**Product**
A pulsed Nd:YAG laser welding machine (1,064 nm) with a computer-driven XY positioning table.

**Who needs it**
- Instrument makers and repair shops that weld small metal parts one by one.
- Each machine is built to order for a single customer, who must keep it running without our engineers. We expect 12 a year.

**What it must do**
- Pulses of at least 10 J, ten a second.
- Weld anywhere in a field of 450 × 220 mm.
- Carry 10 kg of work, with joints up to 25 mm above the table.
- Move at 20 mm/s and repeat a position to 0.05 mm.
- Let the operator see the joint magnified, with both eyes, and aim before welding.
- Leave the front and one end of the table open for long work.
- Let the customer replace the worn light source without realigning the laser.

**Size**
- At most 2.3 m long, 0.85 m deep and 1.65 m high, with the table anywhere in its travel.
- Used standing: eyepieces 1.3 to 1.65 m above the floor.
- At most 350 kg, filled.

**Site connections**
- 400 V three-phase, 16 A, IEC 60309 inlet; 6 kW.
- Tap water, G1/2 in and out.
- Gas by 6 mm tube.
- Computer by DB25, step and direction signals.
- Indoor room with controlled access.

**Standards**
- IEC 60825-1: key, room interlock, beam stop, emission warning.
- EN 60204-1: stored charge below 60 V within 5 s.
- ISO 13854: 25 mm finger gaps at the moving table.

**Our shop**
A small machine builder with machining, sheet-metal, welding, printing and electronics benches, and outside suppliers for castings, mouldings, extrusions, coatings, optics and standard parts.

## Design

**What moves: the work or the light**

The operator watches the joint through eyepieces. If the optics travelled over the 450 mm field, the eyepieces and the operator's head would have to follow. So the beam stands still and the table moves. The price is length: a 600 mm plate with 510 mm between stops sweeps 1,110 mm.

The worst case for the table is 10 kg at the plate's outer edge, with X at its left stop. The worst case for the supply is full pulse energy at full rate.

**Hanging the laser over an open table**

A post at the far end of the table would steady the laser. But the plate reaches x = 1,860 mm, so the beam support would span 1.25 m from the cabinet and close the end that long work needs. I put the laser on a tall cabinet and let it overhang. The vertical beam falls 714 mm beyond the cabinet's side.

The emitter's bed is an aluminium channel, 215.4 wide and 60 high with 12 mm walls. A flat 12 mm plate of that width has a second moment of 31,000 mm⁴; the channel has 970,000. The resonator sits on its own milled rail, 870 × 80 × 30, on three mounts, so a bending bed tilts the rail but hardly twists it.

A low cabinet beside the tall one holds the cooler, and a pedestal carries the table. All three frames are 30 × 30 × 2 steel tube, sawn and welded, which needs no moulds or dies for 12 machines. Four M8 screws tie each frame to the next. Their sleeves keep the tubes from being crushed.

**Making 10 J pulses**

Diodes would waste less power. But 13 J in 5 ms is 2.6 kW of beam, and the diode stacks would have to give more light than that. A flashlamp takes its peak from capacitors and is a part the customer can change. I choose the lamp.

- Pulse: 250 V × 290 A × 5 ms = 362 J. At 12 a second that is 4.4 kW.
- Bank: five cans of 2,700 µF make 13.5 mF. At 450 V they hold ½ × 0.0135 × 450² = 1,367 J.
- High mains rectifies to 622 V, so the cans are rated 630 V.
- A normally closed relay puts 47 Ω across the bank. From 450 to 60 V takes 47 × 0.0135 × ln 7.5 = 1.3 s.

Lamp and rod lie at the two foci, 18 mm apart, of a gilded brass reflector. The lamp is 212 mm long. Between the chamber and each mirror post there is 221 mm, so it draws out without touching a mirror. Each mirror turns on three screws of 0.25 mm pitch over a 45 mm lever: 5.6 mrad a turn.

**Water around a live lamp**

Tap water conducts, and the lamp is fired by a 20 kV pulse. So deionised water runs in a closed loop, and tap water only cools a plate exchanger. At 10 l/min, 4.4 kW warms the water by 4,400 / (4,186 × 0.167) = 6.3 K. The tank is welded polypropylene and the heat-sink pipe is stainless steel. The chamber is milled acrylic, shaded at its ends by gilded sheets.

**One lens for beam and eye**

A dichroic mirror folds the beam down and lets the microscope look through it. Both use the same 90 mm lens, so one ring focuses both. An M42 × 1.5 thread moves the lens 30 mm, which puts the focus 0 to 30 mm above the plate. Lifting about 1 kg by 1.5 mm a turn takes only 2.3 N mm before friction, and the thread holds itself. A motorised head would add an axis for a setting made once per job.

The shutter is a gilded copper flag on a spring-return solenoid. It stands 22.5° askew and throws the beam aside into a dump. The red pilot beam joins behind it, so the operator aims with the shutter shut. A liquid-crystal shutter and filters are there to protect the eyes; how much the filters must block at 1,064 nm has to be worked out before release.

**Driving the table**

A belt that moves 60 mm a turn would give 19 µm steps at 3,200 steps a turn. A 5 mm ball screw gives 1.6 µm and a large reserve of force. At 25 mm/s the screw turns at 300 rpm, where the motor gives 0.8 N m: 2π × 0.9 × 0.8 / 0.005 = 905 N. The Y axis moves about 35 kg, so 1 m/s² takes 35 N, plus some tens of newtons of friction. Two angular-contact bearings take the thrust.

At the worst corner the payload's lever about the Y stage is 570 mm: 98 N × 0.57 = 56 N m. The 9.7 kg plate adds 95 N × 0.27 = 26 N m, and the carriage and motor about 12 N m. The rails are 100 mm apart with two blocks each, so this loads each block by 94 / 0.1 / 2 = 470 N. The payload's 250 mm offset along Y adds 98 × 0.25 / 0.092 / 2 = 130 N, and the weight its share. Preloaded 15 mm blocks are rated in kilonewtons.

The stage bodies are extruded channels with milled rail seats. One press run of each section lasts for years. End plates are milled, with bearing seat and dowel holes finished in one set-up. Optical blocks and mounts are milled or turned from stock. Panels, doors and trays are laser-cut, and folded where they need stiffness.

**Wires, hoses and bought units**

Motors, drivers, pump, exchanger, microscope, optics and power modules are bought. One 50 mm bore hose takes water, lamp leads, earth, gas and signals up to the emitter. The X motor's cable hangs in a free bow, which is its slack for the Y travel. The Y cable plugs into the low cabinet's top, as the table's riser is only 14 mm high.

Key, stop button, room interlock, both doors and the emitter's cover share one safety chain. It cuts the lamp supply and drives, drops the shutter and discharges the bank.

**Order of assembly, and getting back in**

Frames are welded and coated, and the two cabinets are bolted together. Each tray is built on the bench and slid in from the side. The pedestal follows, then the Y stage, the X stage and the plate. The resonator is built on its rail and set on the bed. Front plate, nose and head come next. Hoses, cables, alignment and the last panels finish the job. For a lamp change only the emitter's cover comes off.

**Check against the brief**

- Pulse energy and rate: to be tested. I expect 13 J at 12 a second.
- Field: met, 500 × 250 mm between switches.
- Payload: met on guide load and drive force.
- Joint height: met, 30 mm. Higher work cannot be focused.
- Speed: met, 25 mm/s.
- Repeatability: to be tested. There is no encoder, so a lost step stays unseen until the next homing.
- Magnified view and aiming: fitted; the reach to the eyepieces, and the view through them with goggles on, are to be tested. They face the open end, where the X stage stands 0.27 m beyond them and the plate up to 0.41 m, so the operator must lean in. The microscope's round dovetail lets it face the front instead, where the plate reaches 0.23 m beyond the eyepieces; that has to be tried before the design is fixed.
- Open front and end: met, but the operator looks in from that end, so long work there can be in the way.
- Light source change: met, with 9 mm to spare.
- Size: met, within 2.3 × 0.85 × 1.65 m. From hose to plate it is 2.06 m long; with the table's travel it is 0.76 m deep; it is 1.47 m high, to the eyepieces, which may stand at 1.3 to 1.65 m.
- Mass: to be tested. I estimate 300 kg with water.
- Supply: 6 kW is 8.7 A; to be tested at full pulse rate.
- Site connections: met, with a 16 A IEC 60309 inlet, two G1/2 nipples, a push-in port for 6 mm tube, and a DB25 socket wired to the board that steps the drivers.
- IEC 60825-1 features: fitted; the assessment is to be done. A door or cover sensor stuck on would defeat its interlock, so these need doubled or fail-safe sensors.
- Protection from reflections: missed. There is no guard round the work, so the room must be controlled. That keeps others out, but reflections can still reach the operator. Two pairs of goggles for 1,064 nm come with each machine, and everyone in the room needs to wear them. A screen that absorbs that wavelength must also hang from the head round the joint, ending 25 mm above the work to spare fingers. Its width and material have to be worked out and tried. The beam is 6.3 × 160 / 75 = 13 mm wide at the 90 mm lens, so 60 mm from a mirror-like joint it is 9 mm wide again, and 13 J make 20 J/cm². A clear filter sheet may burn; metal hides the joint while the work is laid.
- Stored charge: met. The bank is below 60 V in 1.3 s. The 4.7 µF snubber on the charging transistor, at up to 622 V, would stay charged by itself, so a 220 kΩ resistor lies across it, rated for 1,000 V: 0.22 × 4.7 × ln(622 / 60) = 2.4 s, at the cost of 1.8 W. The pulse transistor's snubber has one too, in case the bank's fuse has blown.
- Finger gaps: met at the slides, open under the head. The end stops leave 26 mm even with their pads crushed. Slides that only just cleared the covers would leave 4.5 mm under the plate and 3.5 mm under the X channel, so saddle and carriage have ears some 30 mm high. The plate's edge passes 29.5 mm above the X cover, 26.4 mm above its screw heads and 31.5 mm above the motor, and the X channel 26.5 mm above the Y cover. To keep the plate in focus, the Y stage sits low, on the 14 mm riser. The head ends 43 mm above the joint in focus, so work standing more than 18 mm above that joint leaves under 25 mm; a guard there is still to be designed.

Other points:

- Nose, head and microscope hang from an 8 mm front plate, so leaning on the eyepieces shifts the spot. How far must be calculated, and the plate thickened or ribbed to suit.
- The path from table to head runs through three frames.
- The tall slides hold the joint further from its rails, so any tilt in them moves it more. This shift and the frames' must be summed against the 0.05 mm.
- Gas only protects the cover glass; shielding the seam is missed. The plugged port can't feed a jet, as its gas escapes through the nozzle's 22 mm mouth, 77 times the area of a 2.5 mm jet. The seam needs a jet on its own branch of the gas tube, which the model doesn't have; its place and flow must be found by welding trials.
- The cooler tray comes out only toward the pedestal, which must first be removed. That leaves upkeep without our engineers open: pump, tank and exchanger must be shown to come out through the door or the back, or the tray be divided.
- Some like plugs, such as X and Y, can be swapped; they need different keying.
- The emitter's folded cover is too large to tumble, so its edges are brushed by hand.

**Stray light**

The model that follows still has the unscreened joint. That holds up its release.

design.py (build123d, millimetres) builds the pieces and their assembly, and ends with product, the parts list, where each made piece names the folder of its shop programs. Its other words: bodies: what moves as one, the first standing still; joins: how the copies of a body hold; joints: a tree, each at 0 in the pose drawn; holds_by: the pair that keeps a setting, or hand, or load; stops: copies that meet at the end of a range; couples: gears, screws, belts and cables; cables: drawn only; order: each copy with the way it comes from, and how far; show: about six seconds of the product at work; carries: the load of its use; yearly: how many are made in a year; spec: the ratings, loads, sizes and flows of such a product; drives: what moves each axis; tools: tool points with their payload; unit: two parts of one bought reducer or screw. Part 1 of 5:

FILE: design.py
"""Pulsed Nd:YAG laser machine with an XY positioning table.

x runs along the emitter from the tall cabinet's left side, y from the cabinets' front to the back, z up from the floor.
The computer is a controller that stands apart: its cable ends at the socket in the rear panel.
"""
from math import acos, asin, atan2, cos, degrees, hypot, pi, radians, sin, sqrt, tan

from build123d import *


X, Y, Z = Vector(1, 0, 0), Vector(0, 1, 0), Vector(0, 0, 1)
CUT = Mode.SUBTRACT


def grid(us, vs):
    """All pairs; a single number stands for plus and minus itself."""
    both = lambda v: (-v, v) if isinstance(v, (int, float)) else v
    return [(u, v) for u in both(us) for v in both(vs)]


def circle(d, angles):
    return [(d / 2 * cos(radians(a)), d / 2 * sin(radians(a))) for a in angles]


# ---- Threads: coarse pitch, clearance hole, counterbore
PITCH = {3: 0.5, 4: 0.7, 5: 0.8, 6: 1, 8: 1.25, 10: 1.5, 12: 1.75}
CLEAR = {3: 3.4, 4: 4.5, 5: 5.5, 6: 6.6, 8: 9, 10: 11, 12: 13}
COUNTERBORE = {3: 6.5, 4: 8, 5: 10, 6: 11, 8: 15}
RIVET_NUT = {4: (6, 12), 5: (7, 14), 6: (9, 16)}  # countersunk: hole, length
G_HALF, G_HALF_PITCH = 20.955, 1.814  # G1/2 pipe thread
THIRDS = (90, 210, 330)
DIAMOND_PLAY, DIAMOND_LAND = 0.03, 0.2  # a diamond pin under its H7 holes; its lands, in diameters

# ---- Cabinets
TUBE, TUBE_WALL, TUBE_R = 30, 2, 3
HALF = TUBE / 2
SILL = 10  # the frames stand on recessed feet
CAB_W, CAB_D, TALL_H, LOW_H = 606, 550, 1060, 690
KNEE, SETBACK, MID_H = 860, 70, 278
BASE_H, SPAN_X, SPAN_Y = SILL + TUBE, CAB_W - 2 * TUBE, CAB_D - 2 * TUBE
SLOPE = degrees(atan2(SETBACK, TALL_H - KNEE))
KNEE_NODE = (HALF, KNEE - HALF * tan(radians(SLOPE / 2)))
BROW_NODE = (SETBACK + HALF * tan(radians(45 - SLOPE / 2)), TALL_H - HALF)
ROOF_Y = 106  # behind the top front rail
SKIN, STRAP, PLATE, GAP = 1.5, 3, 4, 1  # panels; brackets and bus bars; gussets and trays; the joint round a panel
GUSSET, GUSSET_HOLE = 34, 13
TIE_Y, TIE_SLEEVE = (110, 240), 14  # bolts between the frames, in sleeves whose welds are dressed flush
TIE_Z = (BASE_H - HALF, LOW_H - HALF)
TRAY_W, TRAY_D, TRAY_Y, TRAY_LIP = 596, 400, 266, 26
TRAY_SCREW_Y = (140, 410)
TRAY_INSET = 5  # the left rails pass behind the side panel
BEARER_W, BEARER_T = 40, 10

DOOR_GAP, DOOR_DEPTH, PIVOT_IN = 2.5, 25, 38
DOOR_SIDE_GAP = 4  # the heel swings past the post with 1.8 to spare
DOOR_W = SPAN_X - 2 * DOOR_SIDE_GAP
TALL_OPENING, LOW_OPENING = (MID_H, KNEE - TUBE), (BASE_H, LOW_H - TUBE)
LATCH_IN, FASTENER_IN, LATCH_THREAD = 21, 14, 10
DOOR_SWING = 180 - degrees(asin((HALF + TUBE_R) / hypot(PIVOT_IN + TUBE_R, HALF - TUBE_R)) + atan2(HALF - TUBE_R, PIVOT_IN + TUBE_R))
DOOR_STOP, DOOR_SENSOR_IN, DOOR_STOP_DROP, DOOR_BUFFER_UP, DOOR_EARTH = (34, 60), 20, 90, 20, (60, 90)
BUFFER_L = 25

ACCESS_X, ACCESS_Z = (35, 485), (41, 246)
ACCESS_SCREWS = grid((ACCESS_X[0] + 10, ACCESS_X[1] - 10), (ACCESS_Z[0] + 11, ACCESS_Z[1] - 11))
BREAKER_AT, BREAKER_FACE, BREAKER_SCREWS = (533, 120), (28, 76), [(-12, -53), (12, 53)]

CONSOLE_T, CONSOLE_V = 2, (4, 203)  # v runs up the slope from the knee
CONSOLE_W = SPAN_X / 2 - 1.5 * GAP
CONSOLE_U = (CAB_W / 2 - (CONSOLE_W + GAP) / 2, CAB_W / 2 + (CONSOLE_W + GAP) / 2)
CONSOLE_SCREWS = grid(CONSOLE_W / 2 - 11, (CONSOLE_V[0] + 10, CONSOLE_V[1] - 10))
STOP_AT, START_AT, PILOT_HOLE = (94, 142), (92, 62), 22.5  # IEC 60947 22.5 mounting hole
DIGITS, DIGIT_HOLE = grid((-84, -68, -52), [162]), (10, 17)
TOGGLES, INDICATORS = [(0, 73), (0, 42), (-76, 44)], [(0, 94), (-76, 68)]

WATER_PASS, CABLE_PASS, TABLE_PASS = (480, 470), (480, 570), (230, 570)  # grommets in the low cabinet's sides
GROMMET_HOLE = 60
GLAND_AT, Y_SOCKET_AT = (62, 340), (544, 150)  # the table's cables enter through the low cabinet's top
INLET_AT, BOND_AT, SOCKET_AT, SOCKET_SCREWS = (490, 150), (555, 100), (540, 780), grid(23.52, [0])  # rear panel; DB25 cut-out
INLET_SCREWS = grid(30, 30)  # IEC 60309 flange, 75 square
GAS_AT, KEY_AT, REMOTE_AT = grid((170, 230, 290), [830])  # gas inlet, key switch and the room's interlock, IEC 60825-1
BITE_T = 0.5  # toothed washers bite through the paint and earth each panel
TAP_PORTS = grid([250], (275, 425))

# ---- Pedestal
PED_X, PED_Y, PED_W, PED_D, PED_H, PED_TOP = 2 * CAB_W, 48, 236, 260, 710, 8
PED_SEAM, PED_KNOB, PED_LAP = 597, 607, 4
PED_SCREW_Z = PED_H - 8
RISER, RISER_AT, RISER_BOLTS = (150, 140, 14), (PED_X + PED_W / 2, 230), grid(55, 40)
SUB_X, SUB_Y, SUB_T, SUB_GROOVE = (-102, 178), (160, 500), 20, 5  # x from the beam
SUB_PLAY = 1.5  # beside each extruded flank of the Y channel
SUB_CLAMPS = grid(92, (260, 460))  # holes that hold it down for milling

# ---- Stages: x along the screw from the inner face of the drive plate, z from the screw's axis
BEAM_X, BEAM_Y, BEAM_Z = 1320, 250, 1180
Y_START, Y_AXIS_Z, Y_LENGTH, Y_WIDTH, Y_BELOW, Y_RANGE = 30, 779, 470, 160, 32, (-45, 215)  # from buffer to buffer; the switches trip 5 before
X_START, X_AXIS_Z, X_LENGTH, X_WIDTH, X_BELOW, X_RANGE = 942, 867, 764, 150, 30, (-15, 495)
TABLE_Y, CARRIAGE_X, WORK_X = 180, 1084, 1065
STAGE_TOP, STAGE_WALL, LEAD = 30, 8, 5
STAGE_GROOVES = (-12, -2, 8)
END_SCREW_Z = (-21, 20)
DRIVE_T, IDLE_T, HOUSING = 22, 12, (52, 80, 58)
HOUSING_SCREWS, MOTOR_SCREWS, JUNCTION_SCREWS = grid(34, 20), grid(23.57, 23.57), grid((-44, -8), [0])  # NEMA 23: holes on 47.14
MOTOR_D, MOTOR_L, MOTOR_PILOT = 59, 66, 38.1
NUT_SEAT, NUT_BLOCK, NUT_AHEAD = 21, (44, 50), 30
NUT_SCREWS, NUT_BLOCK_SCREWS = circle(38, (0, 45, 135, 180, 225, 315)), grid(8, 19)  # DIN 69051 flange
STRIP_W, STRIP_T, STRIP_SCREW_Y, STRIP_WAY = 98, 1.5, 42, 102
STRIP_FLOOR = STAGE_TOP - 1.5
STOP_L, STOP_PAD, END_STOPS = 30, 4, grid(34, [10])  # with its pad crushed, the steel still leaves a finger 26, ISO 13854
RAIL_W, RAIL_H, GUIDE_H, GUIDE_SCREWS, GUIDE_GRIP = 15, 12.5, 24, grid(13, 13), 20  # EG15 rails and blocks
RAIL_SEAT, RAIL_SHOULDER = 1, (4, 2)  # a milled pad above the floor; width and height of its reference edge
SADDLE, SADDLE_TOP, Y_RAIL, Y_BLOCK = (X_WIDTH, 142), 58, 50, 46  # both slides are tall enough to leave a finger 26 above covers and screw heads
CARRIAGE, CARRIAGE_TOP, X_RAIL, X_BLOCK = (194, 130), 61, 45, 68
Y_SEAT, X_SEAT = STAGE_WALL + RAIL_SEAT - Y_BELOW, STAGE_WALL + RAIL_SEAT - X_BELOW
Y_RAIL_L, X_RAIL_L = Y_LENGTH - 4, X_LENGTH - 4
Y_RAIL_SCREWS, X_RAIL_SCREWS = grid(range(-210, 211, 60), [0]), grid(range(-360, 361, 60), [0])
Y_BLOCKS, X_BLOCKS = grid(Y_BLOCK, Y_RAIL), grid(X_BLOCK, X_RAIL)
END_DOWEL_Z = 5  # above the underside, in line with each rail
Y_FOOT_SCREWS = grid((245, 330, 415), 16)
CROSS_SCREWS, CROSS_DOWELS = grid(16, 61), grid([0], 61)  # the X channel on the saddle
WORK, WORK_GRID = (600, 500, 12), grid(275, range(-225, 226, 150))  # M6 for clamps, 150 apart in two rows
WORK_SCREWS, WORK_DOWELS = grid(44, 58), [(-20, -58), (20, 58)]
TRIP, SENSE_GAP, NIP = STOP_L + 6, 0.5, 0.2  # the housing stands NIP off its plate, so that it clamps the bearings
Y_SENSORS, X_SENSORS = grid((TRIP, Y_LENGTH - TRIP), [16]), grid((TRIP, X_LENGTH - TRIP), [19])
OIL_PLUG_AT, CORD_GRIP = (52, 6), 12

# ---- Emitter: x from the left end, y from the beam, z from the cabinet's top
CASE_L, CASE_W, CASE_H, CASE_T = 1044, 220, 186, 2
AXIS_H = BEAM_Z - TALL_H
BED_W, BED_H, BED_T = CASE_W - 2 * CASE_T - 0.6, 60, 12
BED_BOLTS = grid((TUBE + BEARER_W / 2, CAB_W - TUBE - BEARER_W / 2), 75)
BED_WALL_Y = (BED_W - BED_T) / 2
CAP_SCREWS, FRONT_SCREWS, FRONT_DOWELS = grid(BED_WALL_Y, (22, 48)), grid(BED_WALL_Y, (12, 34)), grid(BED_WALL_Y, [51])
CASE_SCREWS = grid((60, 368, 676, 984), [30])
FRONT_T, CAP_POCKETS = 8, (14, 30)
CAP_OUTLINE = [(0, -10), (0, CASE_H), (-14, CASE_H), (-46, 70), (-46, 8), (-28, -10)]
HOSE_D, HOSE_BORE, HOSE_Y, HOSE_Z, HOSE_X = 58, 50, -64, 39, -46
HOSE_LEAD, HOSE_BENDS = 16, [(52, 25), (148, 55), (50, 100)]  # radius, angle
HOSE_DROP = 52 * (1 - cos(radians(25))) + 148 * (cos(radians(25)) - cos(radians(80))) + 50 * (1 + cos(radians(80)))
HOSE_FOOT = (BEAM_Y + HOSE_Y, TALL_H + HOSE_Z - HOSE_DROP)
SPIGOT_BORE, SPIGOT_SCREWS = 45, circle(66, THIRDS)
WARNING_X, WARNING_SCREWS = 827, grid(45, [0])
BENCH_X, BENCH_W, BENCH_T, MOUNT_H = (80, 950), 80, 30, 20  # optical rail
BENCH_TOP = BED_T + MOUNT_H + BENCH_T
OPTIC_H = AXIS_H - BENCH_TOP
MOUNTS = [(230, -24), (230, 24), (778, 0)]
CHAMBER_X, POST_X = 410, (100, 720)  # lamp and rod draw out between chamber and mirror
FLAG_X, STEER_X, PILOT_AT = 860, 900, (935, 28)  # the pilot joins the beam after the shutter, so the work is aimed with the shutter shut
POST, POST_SCREWS, CELL_D, CELL_T, CELL_GAP = (12, 76, 98), grid([0], 20), 74, 14, 1
ADJUSTERS, CELL_SCREWS, ADJUSTER_PITCH = circle(60, THIRDS), circle(60, (30, 150, 270)), 0.25  # 5.6 mrad a turn
VEE_PAD, VEE_DEPTH, ADJUSTER_BALL = (8, 3), 1.5, 3
SPRING_WIRE, SPRING_D, SPRING_COILS, SPRING_FREE, SPRING_L = 1, 7, 6, 17, 13  # 30 N each
SHUTTER_ARM, SHUTTER_FEET, SOLENOID_SCREWS, FLAG_SCREWS = 32, grid([-18], 12), grid(10, [0]), grid(6, [0])
SHUTTER_SWING, FLAG_SKEW, FLAG_Z, VANE_R = 45, 22.5, 29, 24  # the skewed flag throws the beam aside, into the dump
SHUTTER, FLAG_SENSORS = Pos(FLAG_X, 0) * Rot(0, 0, FLAG_SKEW) * Pos(-FLAG_Z, 0), circle(2 * VANE_R, (-SHUTTER_SWING / 2, SHUTTER_SWING / 2))
AISLE_Y = -69  # between the rail and the bed's front wall
BEAM_DUMP_AT, BEAM_DUMP_FEET = (FLAG_X + AISLE_Y / tan(radians(2 * FLAG_SKEW)), AISLE_Y), grid(42, [0])
IGNITER_AT, IGNITER_FEET, TERMINAL_X, TERMINAL_FEET = (CHAMBER_X + 220, AISLE_Y), grid(52, [0]), 985, grid([0], 42)
COVER_SENSOR_AT = (930, 42)  # in the bed's rear wall, facing the cover's skirt
BED_EARTH_AT, LEDGE = (50, -20), (10, 208, 12)  # the cover rests on a ledge at each end
LEDGE_Z = CASE_H - CASE_T - LEDGE[2] / 2
LEDGE_SCREWS = grid(40, [LEDGE_Z])

# ---- Pump chamber: z from the beam, rod and lamp at the foci of the reflector
FOCUS, ELLIPSE_A = 9, 19
ELLIPSE_B = sqrt(ELLIPSE_A ** 2 - FOCUS ** 2)
CHAMBER, CHAMBER_TOP, CAVITY, CAVITY_R, REFLECTOR = (140, 80), 30, (96, 48.4), 6.5, (92, 48, 20)
PLENUM_X, PLENUM_D, PORT_X, END_CAP, GLAND_T = 54, 40, 61, (10, 76, 58), 3
FLOW_HOLE, LAMP_HOLE, BYPASS = 15.25, 10.8, grid([0], 13)  # the flow tubes are ground; the lamp's drawn quartz strays by 0.2
LID, LID_SCREWS, END_CAP_SCREWS = (112, 80, 10), grid((-36, 0, 36), 33), grid(30, 21)
LID_CORD, LID_REBATE, PAD, PAD_FITTED = 2, (2.6, 1.5), (60, 10, 3), 2.4
BASE_T, BASE_SCREWS, BASE_DOWELS = 20, grid(98, 31), grid(98, [0])  # y from the beam

# ---- Nose and head: x from the vertical beam, z from the level beam
NOSE_X, BLOCK_X, NOSE_W = (CASE_L + FRONT_T - BEAM_X, -63), (-63, 66), 130
NOSE_TOP, NOSE_CHIN, NOSE_ROOT, NOSE_KINK = 63, -64, -115, -88
NOSE_SKIN, NOSE_END, NOSE_WALL = 2, 12, 8
NOSE_OUTLINE = [(NOSE_X[0], NOSE_ROOT), (NOSE_KINK, NOSE_CHIN), (NOSE_X[1], NOSE_CHIN), (NOSE_X[1], NOSE_TOP), (NOSE_X[0], NOSE_TOP)]
NOSE_SCREWS, NOSE_DOWELS = grid(46, (-80, 38)), grid(46, [-20])
BLOCK_SCREWS, BLOCK_DOWELS = grid(46, (-22, 34)), grid(46, [6])
NOSE_COVER_SCREWS, NOSE_COVER_SUNK = grid([NOSE_X[1] - 6], (-52, 47)), grid([NOSE_X[0] + 6], (-100, 52))
NOSE_WAY, LAMP_WAY, FILTER_WAY_Z = (-20, -60), (-84, 42), 48  # cable ways
GAS_WAY, GAS_HOLE = (-110, 20), 10  # the gas tube's grommet in the nose's rear cover
FILTER_WAY, FILTER_SLOT_Z = 12, 45.5  # the viewing shutter's lead drops into a slot under the microscope, and its plug passes the nose
KNOB_X, PINION_TEETH, MODULE, RACK_BACK = -125, 24, 1, 15
KNOB_Z = -(RACK_BACK + 9 + PINION_TEETH * MODULE / 2)
EXPANDER_X, EXPANDER_W, EXPANDER_SCREWS, EXPANDER_TRAVEL = (-170, NOSE_X[1] - NOSE_END), 52, grid(19, 19), 10
SLIDER_D, SLIDER_L, RACK_L, RACK_SCREWS = 36, 80, 16 * pi * MODULE, grid(20, [0])
SLIDER_FLAT = 56
SLIDER_X = KNOB_X + SLIDER_FLAT / 2  # its right end
DOVETAIL_Z = NOSE_TOP - 6.5
FOLD_BORE, FOLD_SCREWS, PADDLE_SCREWS = 76, circle(100, THIRDS), grid(20, [0])
CLOCK_AT, CLOCK_LUG, CLOCK_Z = (0, -50), (24, -44), 4
HEAD_D, HEAD_SCREWS, FOCUS_THREAD, FOCUS_PITCH, FOCUS_RANGE = 74, circle(53, (30, 150, 270)), 42, 1.5, (-25, 5)
KEY_Z, GROOVE_Z, GAS_Z, NOZZLE_Z, HEAD_L = -5, -17, -81, -88, 108  # from the block's underside
RING_SCREWS, KEY_SLOT = (20, 140, 260), (KEY_Z - FOCUS_RANGE[1] - 2.05, KEY_Z - FOCUS_RANGE[0] + 2.05)
LAMP_TURN, LAMP_TILT, LAMP_Z, LAMP_R, PLUG_TURN = 224, 32, -81, 59, 315
GAS_TURN, NOZZLE_PULLS, THREAD_Z = 90, grid(18, [0]), (-14.2, -48)  # two M3 screws draw the nozzle out

# ---- Lamp supply and controls: x and y on their trays
TRANSFORMER_AT, TRANSFORMER_FEET = (150, 330), grid(61, 55)
CHOKE_AT, CHARGE_CHOKE_AT, CHOKE_FEET = (330, 370), (130, 160), grid(45, 46)
FILTER_AT, FILTER_FEET = (490, 350), grid([0], 88)
DIN_AT, DIN_FEET, EARTH_AT = (370, 170), grid(145, [0]), (555, 228)
CAPACITORS, BUS_Y, BUS_END = grid(range(90, 431, 85), [400]), 16, 215
CAN_SEAT, CAN_HOLE = 2, 22  # each can stands on an insulating washer, whose collar lines the tray's hole
SINK_AT, SINK, SINK_PIPE, SINK_PITCH = (275, 200), (330, 180, 12), 10, 44
SINK_SCREWS = grid(SINK[0] / 2 - 10, (-82, 0, 82))
RECTIFIER_X, IGBT_X, GATE_X, DIODE_X = -120, (-16, 78), (-63, 31), 125
MODULE_FEET, MODULE_PITCH, MODULE_H = grid([0], 40), 23, 30  # 34 mm power module: holes 80 apart, M5 terminals
MODULE_TERMINALS, SNUBBER_TAB, RESISTOR_LUG = grid([0], (-MODULE_PITCH, 0, MODULE_PITCH)), 1, 1  # output, minus, plus
GATE_BOARD, GATE_FEET, GATE_PLUGS = (48, 120), [(-19, -55), (19, 55)], {"in": (4, -52), "gate": (-12, 48)}
TRANSDUCERS, TRANSDUCER_FEET, BANK_FUSE_AT, BANK_FUSE_FEET = {"Charge sensor": (230, 91), "Pulse sensor": (370, 91)}, grid(32, [0]), (420, 322), grid(52, [0])
SIMMER_AT, SIMMER_FEET, BLEEDER_AT, BLEEDER_FEET = (535, 380), grid([0], 58), (55, 270), grid([0], 40)
DUMP_AT, DUMP_RELAY_AT, DUMP_RELAY_FEET = (56, 160), (508, 200), grid([0], 34)
BOARD_AT, BOARD, BOARD_T, BOARD_FEET, SPACER_H = (390, 190), (220, 180), 1.6, grid((-104, 0, 104), 84) + grid(104, [26]), 10
BOARD_PLUGS = {"emitter": (-78, 80), "X driver": (-50, 80), "Y driver": (-35, 80), "contactor": (-22, 80), "pump": (-12, 80), "X limits": (16, 80), "Y limits": (35, 80), "cooler": (60, 80), "simmer": (86, 80),
               "supply": (-88, -80), "tall door": (-72, -80), "low door": (-56, -80), "charge": (-38, -80), "pulse": (-19, -80), "console": (36, -80), "stop": (80, -80),
               "remote": (-100, 66), "key": (-100, 54), "gas": (-100, 42), "computer": (100, -4), "charge current": (100, -44), "pulse current": (100, -60)}
DRIVERS, DRIVER_FEET = [(300, 385), (390, 385)], grid([0], 56)
DRIVE_SUPPLY_AT, DRIVE_SUPPLY_FEET, LOGIC_SUPPLY_AT, LOGIC_SUPPLY_FEET = (110, 330), grid([0], 114), (220, 170), grid([0], 71)

# ---- Cooler: x and y in the low cabinet
TANK_AT, TANK, TANK_T = (455, 266), (210, 300, 330), 10
TANK_FEET, TANK_LID_SCREWS = grid(80, 163), grid(100, 90)
SUCTION_Y, RETURN_Y, PORT_H, LEVEL_H = -90, 70, 75, 270
SEAL_T, CLIP_BACK = 2, 12  # flat seals are squeezed by a fifth; a tube's clip sits behind the tail's barb
PUMP_X, PUMP_FEET, PUMP_OUTLET = 230, grid((-150, -80), 68), 165
MANIFOLD, MANIFOLD_PORTS, MANIFOLD_OUTLET = (40, 150), (35, 65, 95), 120
SEAT_D, SEAT_Z, NEEDLE_LIFT = 7, (104, 112), 4  # the needle is set four turns off its seat
EXCHANGER_AT, EXCHANGER_FEET, EXCHANGER_H, EXCHANGER_SCREWS = (70, 370), grid((25, 55), 35), 307, grid([0], 50)
COOLER_BOX_AT, COOLER_EARTH_AT, TABLE_BOX_AT = (215, 390), (320, 100), (500, 385)


# ======== Features: each works on the BuildPart that is open ========
def at(x=0, y=0, z=0, way=Z, across=None):
    """A place whose z points along way and whose x points across."""
    way = Vector(way)
    return Plane((x, y, z), x_dir=across or (Y if abs(way.X) > 0.99 else X - way * way.X), z_dir=way).location


def on(place, spots, z=0):
    return [place * Pos(u, v, z) for u, v in spots]


def shifted(spots, centres):
    return [(u + a, v + b) for a, b in centres for u, v in spots]


def top(z, spots, way=1):
    """Places on a level face; side() and face() are the same for faces square to x and to y."""
    return [at(u, v, z, Z * way) for u, v in spots]


def side(x, spots, way=1):
    return [at(x, u, v, X * way) for u, v in spots]


def face(y, spots, way=1):
    return [at(u, y, v, Y * way) for u, v in spots]


def radial(r, z, angles):
    return [Rot(0, 0, a) * at(r, 0, z, X) for a in angles]


CENTRE = [(0, 0)]


def block(xs, ys, zs, mode=Mode.ADD, r=0, along=Axis.Z):
    """A box; each size is (from, to) or a width about zero."""
    spans = [(-v / 2, v / 2) if isinstance(v, (int, float)) else sorted(v) for v in (xs, ys, zs)]
    box = Solid.make_box(*(b - a for a, b in spans), Plane(tuple(a for a, _ in spans)))
    add(box.fillet(r, box.edges().filter_by(along)) if r else box, mode=mode)


def rod(d, zs, places=(Location(),), mode=Mode.ADD):
    with Locations(*[p * Pos(0, 0, sum(zs) / 2) for p in places]):
        Cylinder(d / 2, abs(zs[1] - zs[0]), mode=mode)


def outline(points, r=0):
    shape = Face(Wire.make_polygon(points))
    return shape.fillet_2d(r, shape.vertices()) if r else shape


def prism(points, zs, plane=Plane.XY, mode=Mode.ADD, r=0):
    extrude(plane.offset(zs[0]) * outline(points, r), zs[1] - zs[0], dir=plane.z_dir, mode=mode)


def hexagon(flats, zs, mode=Mode.ADD):
    prism(circle(flats / cos(pi / 6), range(0, 360, 60)), zs, mode=mode)


def turned(profile, places=(Location(),), mode=Mode.ADD):
    """Revolves (diameter, z) points about z."""
    solid = Solid.revolve(outline([(d / 2, 0, z) for d, z in profile]), 360, Axis.Z)
    add([p * solid for p in places], mode=mode)


def sleeve(outer, inner, zs, places=(Location(),)):
    turned([(inner, zs[0]), (outer, zs[0]), (outer, zs[1]), (inner, zs[1])], places)


def drill(d, places, depth):
    rod(d, (-depth, 0), places, CUT)


def tap(m, places, depth):
    """A blind thread, drilled three pitches deeper."""
    core, floor = m - PITCH[m], -depth - 3 * PITCH[m]
    turned([(0, 0), (m, 0), (m, -depth), (core, -depth), (core, floor), (0, floor - 0.18 * core)], places, CUT)


def ream(d, places, depth):
    """A blind dowel hole, H7."""
    turned([(0, 0), (d, 0), (d, -depth), (d - 0.2, -depth), (d - 0.2, -depth - 1), (0, -depth - 1 - 0.18 * d)], places, CUT)


def counterbore(m, places, depth, sunk):
    turned([(0, 0), (COUNTERBORE[m], 0), (COUNTERBORE[m], -sunk), (CLEAR[m], -sunk), (CLEAR[m], -depth), (0, -depth)], places, CUT)


def countersink(m, places, depth):
    """For an ISO 10642 head."""
    turned([(0, 0), (2.24 * m, 0), (CLEAR[m], (CLEAR[m] - 2.24 * m) / 2), (CLEAR[m], -depth), (0, -depth)], places, CUT)


def rivet_holes(m, places, depth):
    d = RIVET_NUT[m][0]
    turned([(0, 0), (d + 3, 0), (d, -1.5), (d, -depth), (0, -depth)], places, CUT)


def folded(width, legs, t, length, turn=0):
    """Sheet on z = 0, bent up at -x and +x to the heights legs (0: not bent), inside radius t."""
    w, (left, right) = width / 2, legs
    outer = ([(-w, left)] if left else []) + [(-w, 0), (w, 0)] + ([(w, right)] if right else [])
    inner = ([(w - t, right), (w - t, t)] if right else [(w, t)]) + ([(t - w, t), (t - w, left)] if left else [(-w, t)])
    section = outline(outer + inner)
    for level, r in ((0, 2 * t), (t, t)):
        section = section.fillet_2d(r, [v for v in section.vertices() if abs(v.Y - level) < 1e-6 and legs[v.X > 0]])
    extrude(Rot(0, 0, turn) * (Plane.XZ * section), length / 2, both=True)


def barb(d, length, places):
    """A hose tail on a bought fitting."""
    turned([(0, 0), (d - 1, 0), (d - 1, length - 8), (d, length - 8), (d - 1.5, length), (0, length)], places)
    rod(d - 3.5, (0, length), places, CUT)


def footed(size, feet, m, foot=3):
    """The case of a bought unit on a base that reaches out to its screws."""
    block(size[0], size[1], (0, size[2]), r=2)
    reach = [max(size[k] - 6, 2 * max(abs(p[k]) for p in feet) + 3 * m) for k in (0, 1)]
    block(*reach, (0, foot))
    drill(CLEAR[m], top(foot, feet), foot)


def corners(us, vs):
    """Gussets in the four corners of an opening: u, v and the turn."""
    return [(us[0], vs[0], 0), (us[1], vs[0], 90), (us[1], vs[1], 180), (us[0], vs[1], 270)]


def gusset_holes(lugs):
    return [tuple((Pos(u, v) * Rot(0, 0, turn) * Pos(GUSSET_HOLE, GUSSET_HOLE)).position)[:2] for u, v, turn in lugs]


def panel(lugs, hole=CLEAR[4], shape=None):
    """A flat panel that fills the opening whose gussets are lugs."""
    us, vs = ([lug[k] for lug in lugs] for k in (0, 1))
    u0, u1, v0, v1 = min(us) + GAP, max(us) - GAP, min(vs) + GAP, max(vs) - GAP
    prism(shape or [(u0, v0), (u1, v0), (u1, v1), (u0, v1)], (-SKIN / 2, SKIN / 2), r=2)
    pierce(hole, gusset_holes(lugs))


def pierce(d, spots, t=25):
    """Holes through sheet that lies at z = 0."""
    rod(d, (-t, t), top(0, spots), CUT)


ACROSS, ALONG = (TUBE, CAB_W - TUBE), (TUBE, CAB_D - TUBE)
BROW = SETBACK - TUBE * tan(radians(SLOPE)) + TUBE / cos(radians(SLOPE))  # inner corners of the tall side
KNEE_IN = KNEE - TUBE * tan(radians(SLOPE / 2))
LUGS = {  # the panels that face away
    "Tall left panel": corners(ALONG, (BASE_H, TALL_H - TUBE))[:3] + [(BROW + 20, TALL_H - TUBE, 270), (TUBE, 620, 0), (ALONG[1], 520, 90)],
    "Tall right panel": corners(ALONG, (LOW_H, TALL_H - TUBE))[:3] + [(BROW + 20, TALL_H - TUBE, 270)],
    "Tall rear panel": corners(ACROSS, (BASE_H, TALL_H - TUBE)) + [(TUBE, 520, 0), (ACROSS[1], 520, 90)],
    "Tall top panel": corners(ACROSS, (ROOF_Y, ALONG[1])),
    "Low side panel": corners(ALONG, LOW_OPENING),
    "Low rear panel": corners(ACROSS, LOW_OPENING),
    "Low top panel": corners(ACROSS, ALONG),
    "Pedestal side panel": corners((TUBE, PED_D - TUBE), (BASE_H, PED_H - TUBE)),
    "Pedestal rear panel": corners((TUBE, PED_W - TUBE), (BASE_H, PED_H - TUBE)),
}


# ======== Frames ========
TUBES = {  # length on the centre line, mitre at the start, mitre at the end
    "front_post": (KNEE_NODE[1] - SILL, 0, -SLOPE / 2),
    "slope_post": (hypot(BROW_NODE[0] - KNEE_NODE[0], BROW_NODE[1] - KNEE_NODE[1]), SLOPE / 2, SLOPE / 2 - 45),
    "roof_rail": (CAB_D - HALF - BROW_NODE[0], 45 - SLOPE / 2, -45),
    "rear_post": (TALL_H - HALF - SILL, 0, -45),
    "low_post": (LOW_H - HALF - SILL, 0, -45),
    "low_top_rail": (CAB_D - TUBE, 45, -45),
    "cross_rail": (SPAN_X, 0, 0), "pivot_rail": (SPAN_X, 0, 0), "tray_rail": (SPAN_Y, 0, 0), "tie_rail": (SPAN_Y, 0, 0),
    "pedestal_post": (PED_H - SILL, 0, 0), "pedestal_rail": (PED_W - 2 * TUBE, 0, 0), "pedestal_tie": (PED_D - 2 * TUBE, 0, 0),
}
PED_RAIL_SCREWS, PED_MIDDLE = (-50, 50), PED_W / 2 - TUBE
TUBE_NUTS = {  # M4 rivet nuts
    "pivot_rail": side(HALF, [(0, SPAN_X - PIVOT_IN)]),
    **{name: side(HALF, [(0, y - TUBE) for y in TRAY_SCREW_Y]) for name in ("tray_rail", "tie_rail")},
    "pedestal_post": face(-HALF, [(0, PED_SCREW_Z - SILL)], -1),
    "pedestal_rail": side(HALF, [(0, PED_MIDDLE + x) for x in PED_RAIL_SCREWS]) + face(-HALF, [(PED_SEAM + HALF - PED_KNOB, PED_MIDDLE)], -1),
}


def frame_tube(name):
    length, start, end = TUBES[name]
    block(TUBE, TUBE, (-TUBE, length + TUBE), r=TUBE_R)
    block(TUBE - 2 * TUBE_WALL, TUBE - 2 * TUBE_WALL, (-TUBE, length + TUBE), CUT, TUBE_R - TUBE_WALL)
    split(bisect_by=Plane((0, 0, 0), z_dir=(-tan(radians(start)), 0, 1)), keep=Keep.TOP)
    split(bisect_by=Plane((0, 0, length), z_dir=(-tan(radians(end)), 0, 1)), keep=Keep.BOTTOM)
    if name in TUBE_NUTS:
        rivet_holes(4, TUBE_NUTS[name], TUBE_WALL)


def make_front_post():
    with BuildPart() as part:
        frame_tube("front_post")
    return part.part


def make_slope_post():
    with BuildPart() as part:
        frame_tube("slope_post")
    return part.part


def make_roof_rail():
    with BuildPart() as part:
        frame_tube("roof_rail")
    return part.part


def make_rear_post():
    with BuildPart() as part:
        frame_tube("rear_post")
    return part.part


def make_low_post():
    with BuildPart() as part:
        frame_tube("low_post")
    return part.part


def make_low_top_rail():
    with BuildPart() as part:
        frame_tube("low_top_rail")
        drill(TIE_SLEEVE, face(HALF, [(0, y - HALF) for y in TIE_Y]), TUBE)
    return part.part


def make_cross_rail():
    with BuildPart() as part:
        frame_tube("cross_rail")
    return part.part


def make_pivot_rail():
    with BuildPart() as part:
        frame_tube("pivot_rail")
    return part.part


def make_tray_rail():
    with BuildPart() as part:
        frame_tube("tray_rail")
    return part.part


def make_tie_rail():
    with BuildPart() as part:
        add(make_tray_rail())
        drill(TIE_SLEEVE, face(HALF, [(0, y - TUBE) for y in TIE_Y]), TUBE)
    return part.part


def make_pedestal_post():
    with BuildPart() as part:
        frame_tube("pedestal_post")
    return part.part


def make_pedestal_rail():  # All five are drilled alike; those that take the knob or the lower panel get rivet nuts.
    with BuildPart() as part:
        frame_tube("pedestal_rail")
    return part.part


def make_pedestal_tie():
    with BuildPart() as part:
        frame_tube("pedestal_tie")
        drill(TIE_SLEEVE, face(HALF, [(0, y - PED_Y - TUBE) for y in TIE_Y]), TUBE)
    return part.part


def make_tie_sleeve():
    with BuildPart() as part:
        sleeve(TIE_SLEEVE, CLEAR[8], (-HALF, HALF))
    return part.part


def make_gusset(hole=4):
    with BuildPart() as part:
        prism([(0, 0), (GUSSET, 0), (GUSSET, 6), (6, GUSSET), (0, GUSSET)], (-PLATE / 2, PLATE / 2))
        pierce(hole, [(GUSSET_HOLE, GUSSET_HOLE)])
    return part.part


def make_stud_gusset():
    with BuildPart() as part:
        add(make_gusset(CLEAR[4]))
    return part.part


def make_bed_bearer():
    with BuildPart() as part:
        block(BEARER_W, (ROOF_Y, ALONG[1]), (-BEARER_T / 2, BEARER_T / 2))
        pierce(10, [(0, BEAM_Y + y) for _, y in BED_BOLTS[:2]])
        pierce(4, grid([GUSSET_HOLE - BEARER_W / 2], (ROOF_Y + GUSSET_HOLE, ALONG[1] - GUSSET_HOLE)))
    return part.part


def make_door_stop():  # Carries the door's interlock sensor, M8 x 1, and the buffer that the latches draw it against.
    with BuildPart() as part:
        block((0, DOOR_STOP[0]), DOOR_STOP[1], (-PLATE, 0))
        pierce(8, [(DOOR_SENSOR_IN, 0)])
        pierce(4, [(DOOR_SENSOR_IN, DOOR_BUFFER_UP)])
    return part.part


def make_breaker_plate():
    with BuildPart() as part:
        block(ACROSS, (BASE_H, MID_H - TUBE), (-PLATE, 0))
        block((ACCESS_X[0] + 20, ACCESS_X[1] - 20), (ACCESS_Z[0] + 20, ACCESS_Z[1] - 20), 20, CUT, 5)
        with Locations(BREAKER_AT):
            block(BREAKER_FACE[0] + 1, BREAKER_FACE[1] + 1, 20, CUT)
        pierce(4, ACCESS_SCREWS)
        pierce(CLEAR[4], shifted(BREAKER_SCREWS, [BREAKER_AT]))
    return part.part


def make_console_frame():
    with BuildPart() as part:
        block(ACROSS, (2, CONSOLE_V[1] + 8), (-PLATE, 0))
        for u in CONSOLE_U:
            block((u - CONSOLE_W / 2 + 18, u + CONSOLE_W / 2 - 18), (CONSOLE_V[0] + 16, CONSOLE_V[1] - 16), 20, CUT, 5)
        pierce(4, shifted(CONSOLE_SCREWS, grid(CONSOLE_U, [0])))
    return part.part


def make_pedestal_top():
    with BuildPart() as part:
        block(PED_W, (PED_Y - RISER_AT[1], PED_Y + PED_D - RISER_AT[1]), (0, PED_TOP), r=TUBE_R)
        pierce(8, RISER_BOLTS)
    return part.part


# ======== Panels and doors ========
def tall_side(bottom):
    return [(TUBE + GAP, bottom + GAP), (ALONG[1] - GAP, bottom + GAP), (ALONG[1] - GAP, TALL_H - TUBE - GAP), (BROW + GAP, TALL_H - TUBE - GAP), (TUBE + GAP, KNEE_IN)]


def make_tall_left_panel():
    with BuildPart() as part:
        panel(LUGS["Tall left panel"], shape=tall_side(BASE_H))
        pierce(HOSE_BORE + 0.6, [HOSE_FOOT])
        pierce(CLEAR[4], shifted(SPIGOT_SCREWS, [HOSE_FOOT]))
    return part.part


def make_tall_right_panel():
    with BuildPart() as part:
        panel(LUGS["Tall right panel"], shape=tall_side(LOW_H))
    return part.part


def vents(spots):
    with Locations(*spots):
        block(70, 5, 10, CUT, 2)


def make_tall_rear_panel():
    with BuildPart() as part:
        panel(LUGS["Tall rear panel"])
        pierce(52, [INLET_AT])
        pierce(CLEAR[5], shifted(INLET_SCREWS, [INLET_AT]))
        pierce(CLEAR[6], [BOND_AT])
        pierce(PILOT_HOLE, [KEY_AT])
        pierce(20.5, [GAS_AT, REMOTE_AT])
        pierce(CLEAR[3], shifted(SOCKET_SCREWS, [SOCKET_AT]))
        with Locations(SOCKET_AT):
            block(40, 11.4, 10, CUT, 1)
        vents(grid((140, 230, 320), [*range(110, 171, 15), *range(900, 961, 15)]))
    return part.part


def make_tall_top_panel():
    with BuildPart() as part:
        panel(LUGS["Tall top panel"])
        pierce(CLEAR[10] + 1, shifted(BED_BOLTS, [(0, BEAM_Y)]))
    return part.part


def make_partition():
    with BuildPart() as part:
        panel(LUGS["Low side panel"])
        pierce(GROMMET_HOLE, [WATER_PASS, CABLE_PASS])
    return part.part


def make_low_side_panel():
    with BuildPart() as part:
        panel(LUGS["Low side panel"])
        pierce(GROMMET_HOLE, [TABLE_PASS])
    return part.part


def make_low_rear_panel():
    with BuildPart() as part:
        panel(LUGS["Low rear panel"])
        pierce(21.5, TAP_PORTS)
        vents(grid((120, 210), [*range(110, 171, 15), *range(540, 601, 15)]))
    return part.part


def make_low_top_panel():  # Four flush studs are pressed in and take nuts from below.
    with BuildPart() as part:
        panel(LUGS["Low top panel"], hole=4)
        pierce(20.5, [GLAND_AT, Y_SOCKET_AT])
    return part.part


def make_pedestal_side_panel():
    with BuildPart() as part:
        panel(LUGS["Pedestal side panel"])
    return part.part


def make_pedestal_rear_panel():
    with BuildPart() as part:
        panel(LUGS["Pedestal rear panel"])
    return part.part


def make_pedestal_upper_panel():
    with BuildPart() as part:
        block((GAP / 2, PED_W + PED_LAP), (PED_SEAM + GAP, PED_H + PED_TOP + 2), (0, SKIN), r=1)
        pierce(CLEAR[4], grid((HALF, PED_W - HALF), [PED_SCREW_Z]) + [(PED_W / 2, PED_KNOB)])
    return part.part


def make_pedestal_lower_panel():  # Its two flanges reach in between the rails and are screwed from inside.
    with BuildPart() as part:
        height = PED_SEAM - BASE_H
        folded(height, (DOOR_DEPTH, DOOR_DEPTH), SKIN, PED_W - 2 * TUBE - 10, 90)
        block((GAP / 2 - PED_W / 2, PED_W / 2 + PED_LAP), height - 4 * SKIN, (0, SKIN))
        drill(CLEAR[4], face(height / 2, grid(PED_RAIL_SCREWS, [HALF + SKIN])), height)
    return part.part


def make_access_panel():
    with BuildPart() as part:
        block(ACCESS_X, ACCESS_Z, (-SKIN, 0), r=2)
        pierce(CLEAR[4], ACCESS_SCREWS)
    return part.part


def make_blank_panel():
    with BuildPart() as part:
        block(CONSOLE_W, CONSOLE_V, (-CONSOLE_T, 0), r=2)
        pierce(CLEAR[4], CONSOLE_SCREWS)
    return part.part


def make_control_panel():
    with BuildPart() as part:
        add(make_blank_panel())
        pierce(PILOT_HOLE, [STOP_AT, START_AT])
        pierce(6.3, TOGGLES + INDICATORS)
        with Locations(*DIGITS):
            block(*DIGIT_HOLE, 10, CUT)
    return part.part


def door_latches(opening):
    """The latch, then the two corner fasteners, from the middle of the door."""
    reach = (opening[1] - opening[0]) / 2 - DOOR_GAP - FASTENER_IN
    return [(LATCH_IN - DOOR_W / 2, 0), *grid([FASTENER_IN - DOOR_W / 2], reach)]


def door(opening):
    height = opening[1] - opening[0] - 2 * DOOR_GAP
    folded(DOOR_W, (DOOR_DEPTH, DOOR_DEPTH), SKIN, height - 5 * SKIN)
    folded(height, (DOOR_DEPTH, DOOR_DEPTH), SKIN, DOOR_W - 5 * SKIN, 90)
    pierce(LATCH_THREAD + 0.3, door_latches(opening))
    drill(8.1, face(height / 2, [(SPAN_X / 2 - PIVOT_IN, HALF)]), height)


def make_tall_door():
    with BuildPart() as part:
        door(TALL_OPENING)
    return part.part


def make_low_door():
    with BuildPart() as part:
        door(LOW_OPENING)
    return part.part


DOOR_BUSH = [(CLEAR[4], 0), (14, 0), (14, DOOR_GAP - 1), (7.7, DOOR_GAP - 1), (7.7, 5.6), (7, 6), (CLEAR[4], 6)]


def make_door_bush():
    with BuildPart() as part:
        turned(DOOR_BUSH)
    return part.part


def tray(inset=0, earth=EARTH_AT):
    with Locations((CAB_W / 2, TRAY_Y)):
        add(tray_blank())
    pierce(CLEAR[5], grid((HALF + inset, CAB_W - HALF), TRAY_SCREW_Y))
    pierce(CLEAR[6], [earth])


def tray_blank():
    with BuildPart() as blank:
        folded(TRAY_D, (TRAY_LIP, TRAY_LIP), PLATE, TRAY_W, 90)
    return blank.part


MAINS_NUTS = shifted(TRANSFORMER_FEET, [TRANSFORMER_AT]) + shifted(CHOKE_FEET, [CHOKE_AT, CHARGE_CHOKE_AT])
POWER_NUTS = shifted(SINK_SCREWS, [SINK_AT])
COOLER_NUTS = shifted(TANK_FEET, [TANK_AT]) + shifted(PUMP_FEET, [(PUMP_X, TANK_AT[1] + SUCTION_Y)]) + shifted(EXCHANGER_FEET, [EXCHANGER_AT])


def make_mains_tray():
    with BuildPart() as part:
        tray()
        rivet_holes(6, top(PLATE, MAINS_NUTS), PLATE)
        pierce(4, shifted(FILTER_FEET, [FILTER_AT]) + shifted(DIN_FEET, [DIN_AT]))
    return part.part


def make_power_tray():
    with BuildPart() as part:
        tray(TRAY_INSET)
        pierce(CAN_HOLE, CAPACITORS)
        pierce(4, shifted(TRANSDUCER_FEET, TRANSDUCERS.values()) + shifted(BANK_FUSE_FEET, [BANK_FUSE_AT]))
        rivet_holes(5, top(PLATE, POWER_NUTS), PLATE)
        pierce(4, shifted(SIMMER_FEET, [SIMMER_AT]) + shifted(BLEEDER_FEET, [BLEEDER_AT, DUMP_AT]) + shifted(DUMP_RELAY_FEET, [DUMP_RELAY_AT]))
    return part.part


def make_control_tray():
    with BuildPart() as part:
        tray(TRAY_INSET)
        pierce(3, shifted(BOARD_FEET, [BOARD_AT]))
        pierce(4, shifted(DRIVER_FEET, DRIVERS) + shifted(DRIVE_SUPPLY_FEET, [DRIVE_SUPPLY_AT]) + shifted(LOGIC_SUPPLY_FEET, [LOGIC_SUPPLY_AT]) + shifted(TERMINAL_FEET, [TABLE_BOX_AT]))
    return part.part


def make_cooler_base():
    with BuildPart() as part:
        tray(earth=COOLER_EARTH_AT)
        rivet_holes(6, top(PLATE, COOLER_NUTS), PLATE)
        pierce(4, shifted(TERMINAL_FEET, [COOLER_BOX_AT]))
    return part.part


# ======== Lamp supply and cooler
SINK_PASSES = [SINK_PITCH * k for k in (-1.5, -0.5, 0.5, 1.5)]
SINK_TAIL, UNION_L = 25, 36


def sink_plate():
    block(SINK[0], SINK[1], (0, SINK[2]))
    drill(SINK_PIPE, side(SINK[0] / 2, grid(SINK_PASSES, [0])), SINK[0])
    pierce(CLEAR[5], SINK_SCREWS)


def make_sink_base():
    with BuildPart() as part:
        sink_plate()
    return part.part


def make_sink_top():
    with BuildPart() as part:
        sink_plate()
        pierce(5, shifted(MODULE_FEET, grid((RECTIFIER_X, *IGBT_X, DIODE_X), [0])))
        tap(3, top(SINK[2], shifted(GATE_FEET, grid(GATE_X, [0]))), 7)
    return part.part


def make_sink_pipe():  # Four passes between the two plates.
    with BuildPart() as part:
        reach, r = SINK[0] / 2 + 3, SINK_PITCH / 2
        a, b, c, d = SINK_PASSES
        with BuildLine():
            Line((reach + SINK_TAIL, a), (-reach, a))
            ThreePointArc((-reach, a), (-reach - r, a + r), (-reach, b))
            Line((-reach, b), (reach, b))
            ThreePointArc((reach, b), (reach + r, b + r), (reach, c))
            Line((reach, c), (-reach, c))
            ThreePointArc((-reach, c), (-reach - r, c + r), (-reach, d))
            Line((-reach, d), (reach + SINK_TAIL, d))
        with BuildSketch(Plane((reach + SINK_TAIL, a, 0), z_dir=X)):
            Circle(SINK_PIPE / 2)
            Circle(SINK_PIPE / 2 - 1, mode=CUT)
        sweep()
    return part.part


def make_bus_bar():
    with BuildPart() as part:
        block(2 * BUS_END + 20, 20, (0, STRAP), r=3)
        pierce(CLEAR[5], [(x - CAPACITORS[2][0], 0) for x, _ in CAPACITORS])
        pierce(CLEAR[5], grid(BUS_END, [0]))
    return part.part


def make_control_board():
    with BuildPart() as part:
        block(*BOARD, (0, BOARD_T))
        pierce(3.2, BOARD_FEET)
    return part.part


def make_gate_board():
    with BuildPart() as part:
        block(*GATE_BOARD, (0, BOARD_T))
        pierce(3.2, GATE_FEET)
    return part.part


def make_tank_floor():
    with BuildPart() as part:
        block(TANK[0] + 10, TANK[1] + 50, (0, TANK_T), r=5)
        pierce(CLEAR[6], TANK_FEET)
    return part.part


def make_tank_wall():
    with BuildPart() as part:
        block(TANK[1], (TANK_T, TANK[2]), TANK_T)
        tap(4, face(TANK[2], [(y, 0) for _, y in TANK_LID_SCREWS[:2]]), 12)
    return part.part


def make_tank_port_wall():
    with BuildPart() as part:
        add(make_tank_wall())
        pierce(21.5, grid((SUCTION_Y, RETURN_Y), [PORT_H]))
        pierce(10.5, [(0, LEVEL_H)])
    return part.part


def make_tank_end():
    with BuildPart() as part:
        block(TANK[0] - 2 * TANK_T, (TANK_T, TANK[2]), TANK_T)
    return part.part


def make_tank_lid():
    with BuildPart() as part:
        block(TANK[0], TANK[1], (0, TANK_T), r=3)
        pierce(CLEAR[4], TANK_LID_SCREWS)
        pierce(50, CENTRE)
    return part.part


def make_exchanger_bracket():
    with BuildPart() as part:
        with Locations((35, 0)):
            add(angle(70, EXCHANGER_H + 90, 110))
        pierce(CLEAR[6], EXCHANGER_FEET, STRAP)
        drill(CLEAR[6], side(STRAP, shifted(EXCHANGER_SCREWS, [(0, EXCHANGER_H)])), STRAP)
    return part.part


def angle(foot, height, width):
    with BuildPart() as bracket:
        folded(foot, (height, 0), STRAP, width)
    return bracket.part


# ======== Table ========
def make_riser():
    with BuildPart() as part:
        block(RISER[0], RISER[1], (0, RISER[2]), r=3)
        drill(CLEAR[8], top(RISER[2], RISER_BOLTS), RISER[2])
    return part.part

def make_sub_plate():  # The Y channel lies in its groove.
    with BuildPart() as part:
        block(SUB_X, SUB_Y, (0, SUB_T), r=2)
        block(Y_WIDTH + 2 * SUB_PLAY, SUB_Y, (SUB_T - SUB_GROOVE, SUB_T), CUT)
        counterbore(8, top(SUB_T - SUB_GROOVE, shifted(RISER_BOLTS, [(RISER_AT[0] - BEAM_X, RISER_AT[1])])), SUB_T, 8.5)
        pierce(6, [(y, Y_START + x) for x, y in Y_FOOT_SCREWS])
        pierce(CLEAR[5], SUB_CLAMPS)
    return part.part


def channel_section(width, below, rail, stock=0):
    """The section, with grooves along its outer faces and a shouldered seat for each rail. As extruded it has stock on the seats, their shoulders and the underside."""
    w, floor, edge = width / 2, STAGE_WALL - below, rail - RAIL_W / 2
    seat, crest = floor + RAIL_SEAT + stock, floor + RAIL_SEAT + RAIL_SHOULDER[1]
    half = [(w - 1 - stock, -below - stock), (w, 1 - below)]
    for z in STAGE_GROOVES:
        half += [(w, z - 2), (w - 1, z - 1), (w - 1, z + 1), (w, z + 2)]
    half += [(w, STAGE_TOP - 1), (w - 1, STAGE_TOP), (w - STAGE_WALL, STAGE_TOP), (w - STAGE_WALL, floor + 1), (w - STAGE_WALL - 1, floor)]
    half += [(edge + RAIL_W + 1, floor), (edge + RAIL_W + 1, seat), (edge + stock, seat), (edge + stock, crest), (edge - RAIL_SHOULDER[0], crest), (edge - RAIL_SHOULDER[0], floor)]
    return half + [(-y, z) for y, z in reversed(half)]


def end_screws(width):
    return grid((width - STAGE_WALL) / 2, END_SCREW_Z)


def end_dowels(below, rail):
    return grid(rail, [END_DOWEL_Z - below])


def channel(length, width, below, rail, rail_screws):
    prism(channel_section(width, below, rail), (0, length), Plane.YZ)
    tap(4, side(0, end_screws(width), -1) + side(length, end_screws(width)), 10)
    drill(3, side(0, end_dowels(below, rail), -1) + side(length, end_dowels(below, rail)), 9)
    drill(4, top(-below, shifted(rail_screws, grid([length / 2], rail)), -1), STAGE_WALL + RAIL_SEAT)


def make_y_channel():
    with BuildPart() as part:
        channel(Y_LENGTH, Y_WIDTH, Y_BELOW, Y_RAIL, Y_RAIL_SCREWS)
        floor = STAGE_WALL - Y_BELOW
        countersink(6, top(floor, Y_FOOT_SCREWS), STAGE_WALL)
        drill(8, face(-Y_WIDTH / 2, Y_SENSORS, -1), STAGE_WALL)
    return part.part


def make_x_channel():
    with BuildPart() as part:
        channel(X_LENGTH, X_WIDTH, X_BELOW, X_RAIL, X_RAIL_SCREWS)
        floor, middle = STAGE_WALL - X_BELOW, BEAM_X - X_START
        countersink(6, top(floor, [(middle + y, x) for x, y in CROSS_SCREWS]), STAGE_WALL)
        drill(5, top(floor, [(middle + y, x) for x, y in CROSS_DOWELS]), STAGE_WALL)
        drill(8, face(X_WIDTH / 2, X_SENSORS), STAGE_WALL)
    return part.part


def end_plate(xs, width, below, rail, inward):
    block(xs, width, (-below, STAGE_TOP), r=1, along=Axis.X)
    drill(CLEAR[4], side(xs[1], end_screws(width)), xs[1] - xs[0])
    tap(4, top(STAGE_TOP, grid([sum(xs) / 2], STRIP_SCREW_Y)), 8)
    tap(4, side(0, END_STOPS, inward), 7.5)
    drill(3, side(xs[1], end_dowels(below, rail)), xs[1] - xs[0])


def drive_plate(width, below, rail):
    end_plate((-DRIVE_T, 0), width, below, rail, 1)
    turned([(0, 0), (29, 0), (28, -0.5), (28, -18), (24, -18), (24, -DRIVE_T), (0, -DRIVE_T)], side(-DRIVE_T, CENTRE, -1), CUT)  # 28 H7 for two 7001
    tap(5, side(-DRIVE_T, HOUSING_SCREWS, -1), 10)


def make_y_drive_plate():
    with BuildPart() as part:
        drive_plate(Y_WIDTH, Y_BELOW, Y_RAIL)
        drill(16, side(0, [OIL_PLUG_AT]), DRIVE_T)
    return part.part


def make_x_drive_plate():
    with BuildPart() as part:
        drive_plate(X_WIDTH, X_BELOW, X_RAIL)
    return part.part


def idle_plate(width, below, rail):
    end_plate((0, IDLE_T), width, below, rail, -1)
    turned([(0, 0), (27, 0), (26, -0.5), (26, -9.5), (0, -9.5)], side(0, CENTRE, -1), CUT)  # 26 H7 for a 6000, with end float


def make_y_idle_plate():
    with BuildPart() as part:
        idle_plate(Y_WIDTH, Y_BELOW, Y_RAIL)
    return part.part


def make_x_idle_plate():
    with BuildPart() as part:
        idle_plate(X_WIDTH, X_BELOW, X_RAIL)
    return part.part


def make_motor_housing():  # Its spigot clamps the bearings' outer rings; a key reaches the coupling from below.
    with BuildPart() as part:
        length, width, height = HOUSING
        block((-length, 0), width, height, r=4, along=Axis.X)
        turned([(0, 0), (27.95, 0), (27.95, 1.7 + NIP), (27.35, 2 + NIP), (0, 2 + NIP)], side(0, CENTRE))
        turned([(0, 0), (MOTOR_PILOT + 1.1, 0), (MOTOR_PILOT + 0.1, -0.5), (MOTOR_PILOT + 0.1, 4 - length), (24, 4 - length), (24, -length - 3), (0, -length - 3)], side(-length, CENTRE, -1), CUT)
        drill(CLEAR[5], side(0, HOUSING_SCREWS), length)
        tap(4, side(-length, MOTOR_SCREWS, -1), 9)
        tap(3, face(-width / 2, JUNCTION_SCREWS, -1) + face(width / 2, JUNCTION_SCREWS), 7)
        drill(10, top(-height / 2, grid((-40, -20), [0]), -1), height / 2)
    return part.part


def make_nut_block():
    with BuildPart() as part:
        length, width = NUT_BLOCK
        block((0, length), width, (-20, NUT_SEAT))
        turned([(0, 0), (29.1, 0), (28.1, -0.5), (28.1, -length), (0, -length)], side(0, CENTRE, -1), CUT)
        tap(5, side(0, NUT_SCREWS, -1), 11.5)
        tap(5, top(NUT_SEAT, shifted(NUT_BLOCK_SCREWS, [(NUT_AHEAD, 0)])), 10)
    return part.part


def slide_body(size, seat, height, blocks):
    """Straddles the nut and stands on four guide blocks; the cover strip passes between its ears."""
    block(*size, (seat + GUIDE_H, height), r=2)
    block(size[0], NUT_BLOCK[1] + 1, (0, NUT_SEAT), CUT)
    block(size[0], STRIP_WAY, (STRIP_FLOOR, height), CUT)
    counterbore(4, top(height, shifted(GUIDE_SCREWS, blocks)), height, height - seat - GUIDE_H - GUIDE_GRIP)
    countersink(5, top(STRIP_FLOOR, NUT_BLOCK_SCREWS), STRIP_FLOOR)


def make_saddle():  # As long as the X channel is wide, so that the end stops keep both off the end plates
    with BuildPart() as part:
        slide_body(SADDLE, Y_SEAT, SADDLE_TOP, Y_BLOCKS)
        tap(6, top(SADDLE_TOP, CROSS_SCREWS), 15)
        ream(5, top(SADDLE_TOP, CROSS_DOWELS), 9)
    return part.part


def make_carriage():
    with BuildPart() as part:
        slide_body(CARRIAGE, X_SEAT, CARRIAGE_TOP, X_BLOCKS)
        tap(6, top(CARRIAGE_TOP, WORK_SCREWS), 15)
        ream(5, top(CARRIAGE_TOP, WORK_DOWELS), 9)
    return part.part


def cover_strip(length):
    block((-DRIVE_T, length + IDLE_T), STRIP_W, (0, STRIP_T), r=2)
    pierce(CLEAR[4], grid((-DRIVE_T / 2, length + IDLE_T / 2), STRIP_SCREW_Y))


def make_y_cover():
    with BuildPart() as part:
        cover_strip(Y_LENGTH)
    return part.part


def make_x_cover():
    with BuildPart() as part:
        cover_strip(X_LENGTH)
    return part.part


def make_work_plate():
    with BuildPart() as part:
        block(WORK[0], WORK[1], (0, WORK[2]), r=2)
        pierce(6, WORK_GRID)
        countersink(6, top(WORK[2], shifted(WORK_SCREWS, [(CARRIAGE_X - WORK_X, 0)])), WORK[2])
        pierce(5, shifted(WORK_DOWELS, [(CARRIAGE_X - WORK_X, 0)]))
    return part.part


# ======== Emitter ========
BED_SECTION = [(s * y, z) for s in (1, -1) for y, z in [(BED_W / 2, 0), (BED_W / 2, BED_H), (BED_W / 2 - BED_T, BED_H), (BED_W / 2 - BED_T, BED_T)][::s]]


def make_bed():
    with BuildPart() as part:
        prism(BED_SECTION, (0, CASE_L), Plane.YZ)
        drill(CLEAR[10], top(BED_T, BED_BOLTS), BED_T)
        drill(8, top(BED_T, MOUNTS), BED_T)
        drill(6, top(BED_T, [BED_EARTH_AT]), BED_T)
        tap(4, top(BED_T, shifted(IGNITER_FEET, [IGNITER_AT]) + shifted(BEAM_DUMP_FEET, [BEAM_DUMP_AT]) + shifted(TERMINAL_FEET, [(TERMINAL_X, 0)])), 8.2)
        tap(6, side(0, CAP_SCREWS, -1) + side(CASE_L, FRONT_SCREWS), 14)
        drill(5, side(CASE_L, FRONT_DOWELS), 13)
        drill(4, face(BED_W / 2, CASE_SCREWS), BED_T)
        drill(12, face(BED_W / 2, [COVER_SENSOR_AT]), BED_T)
    return part.part
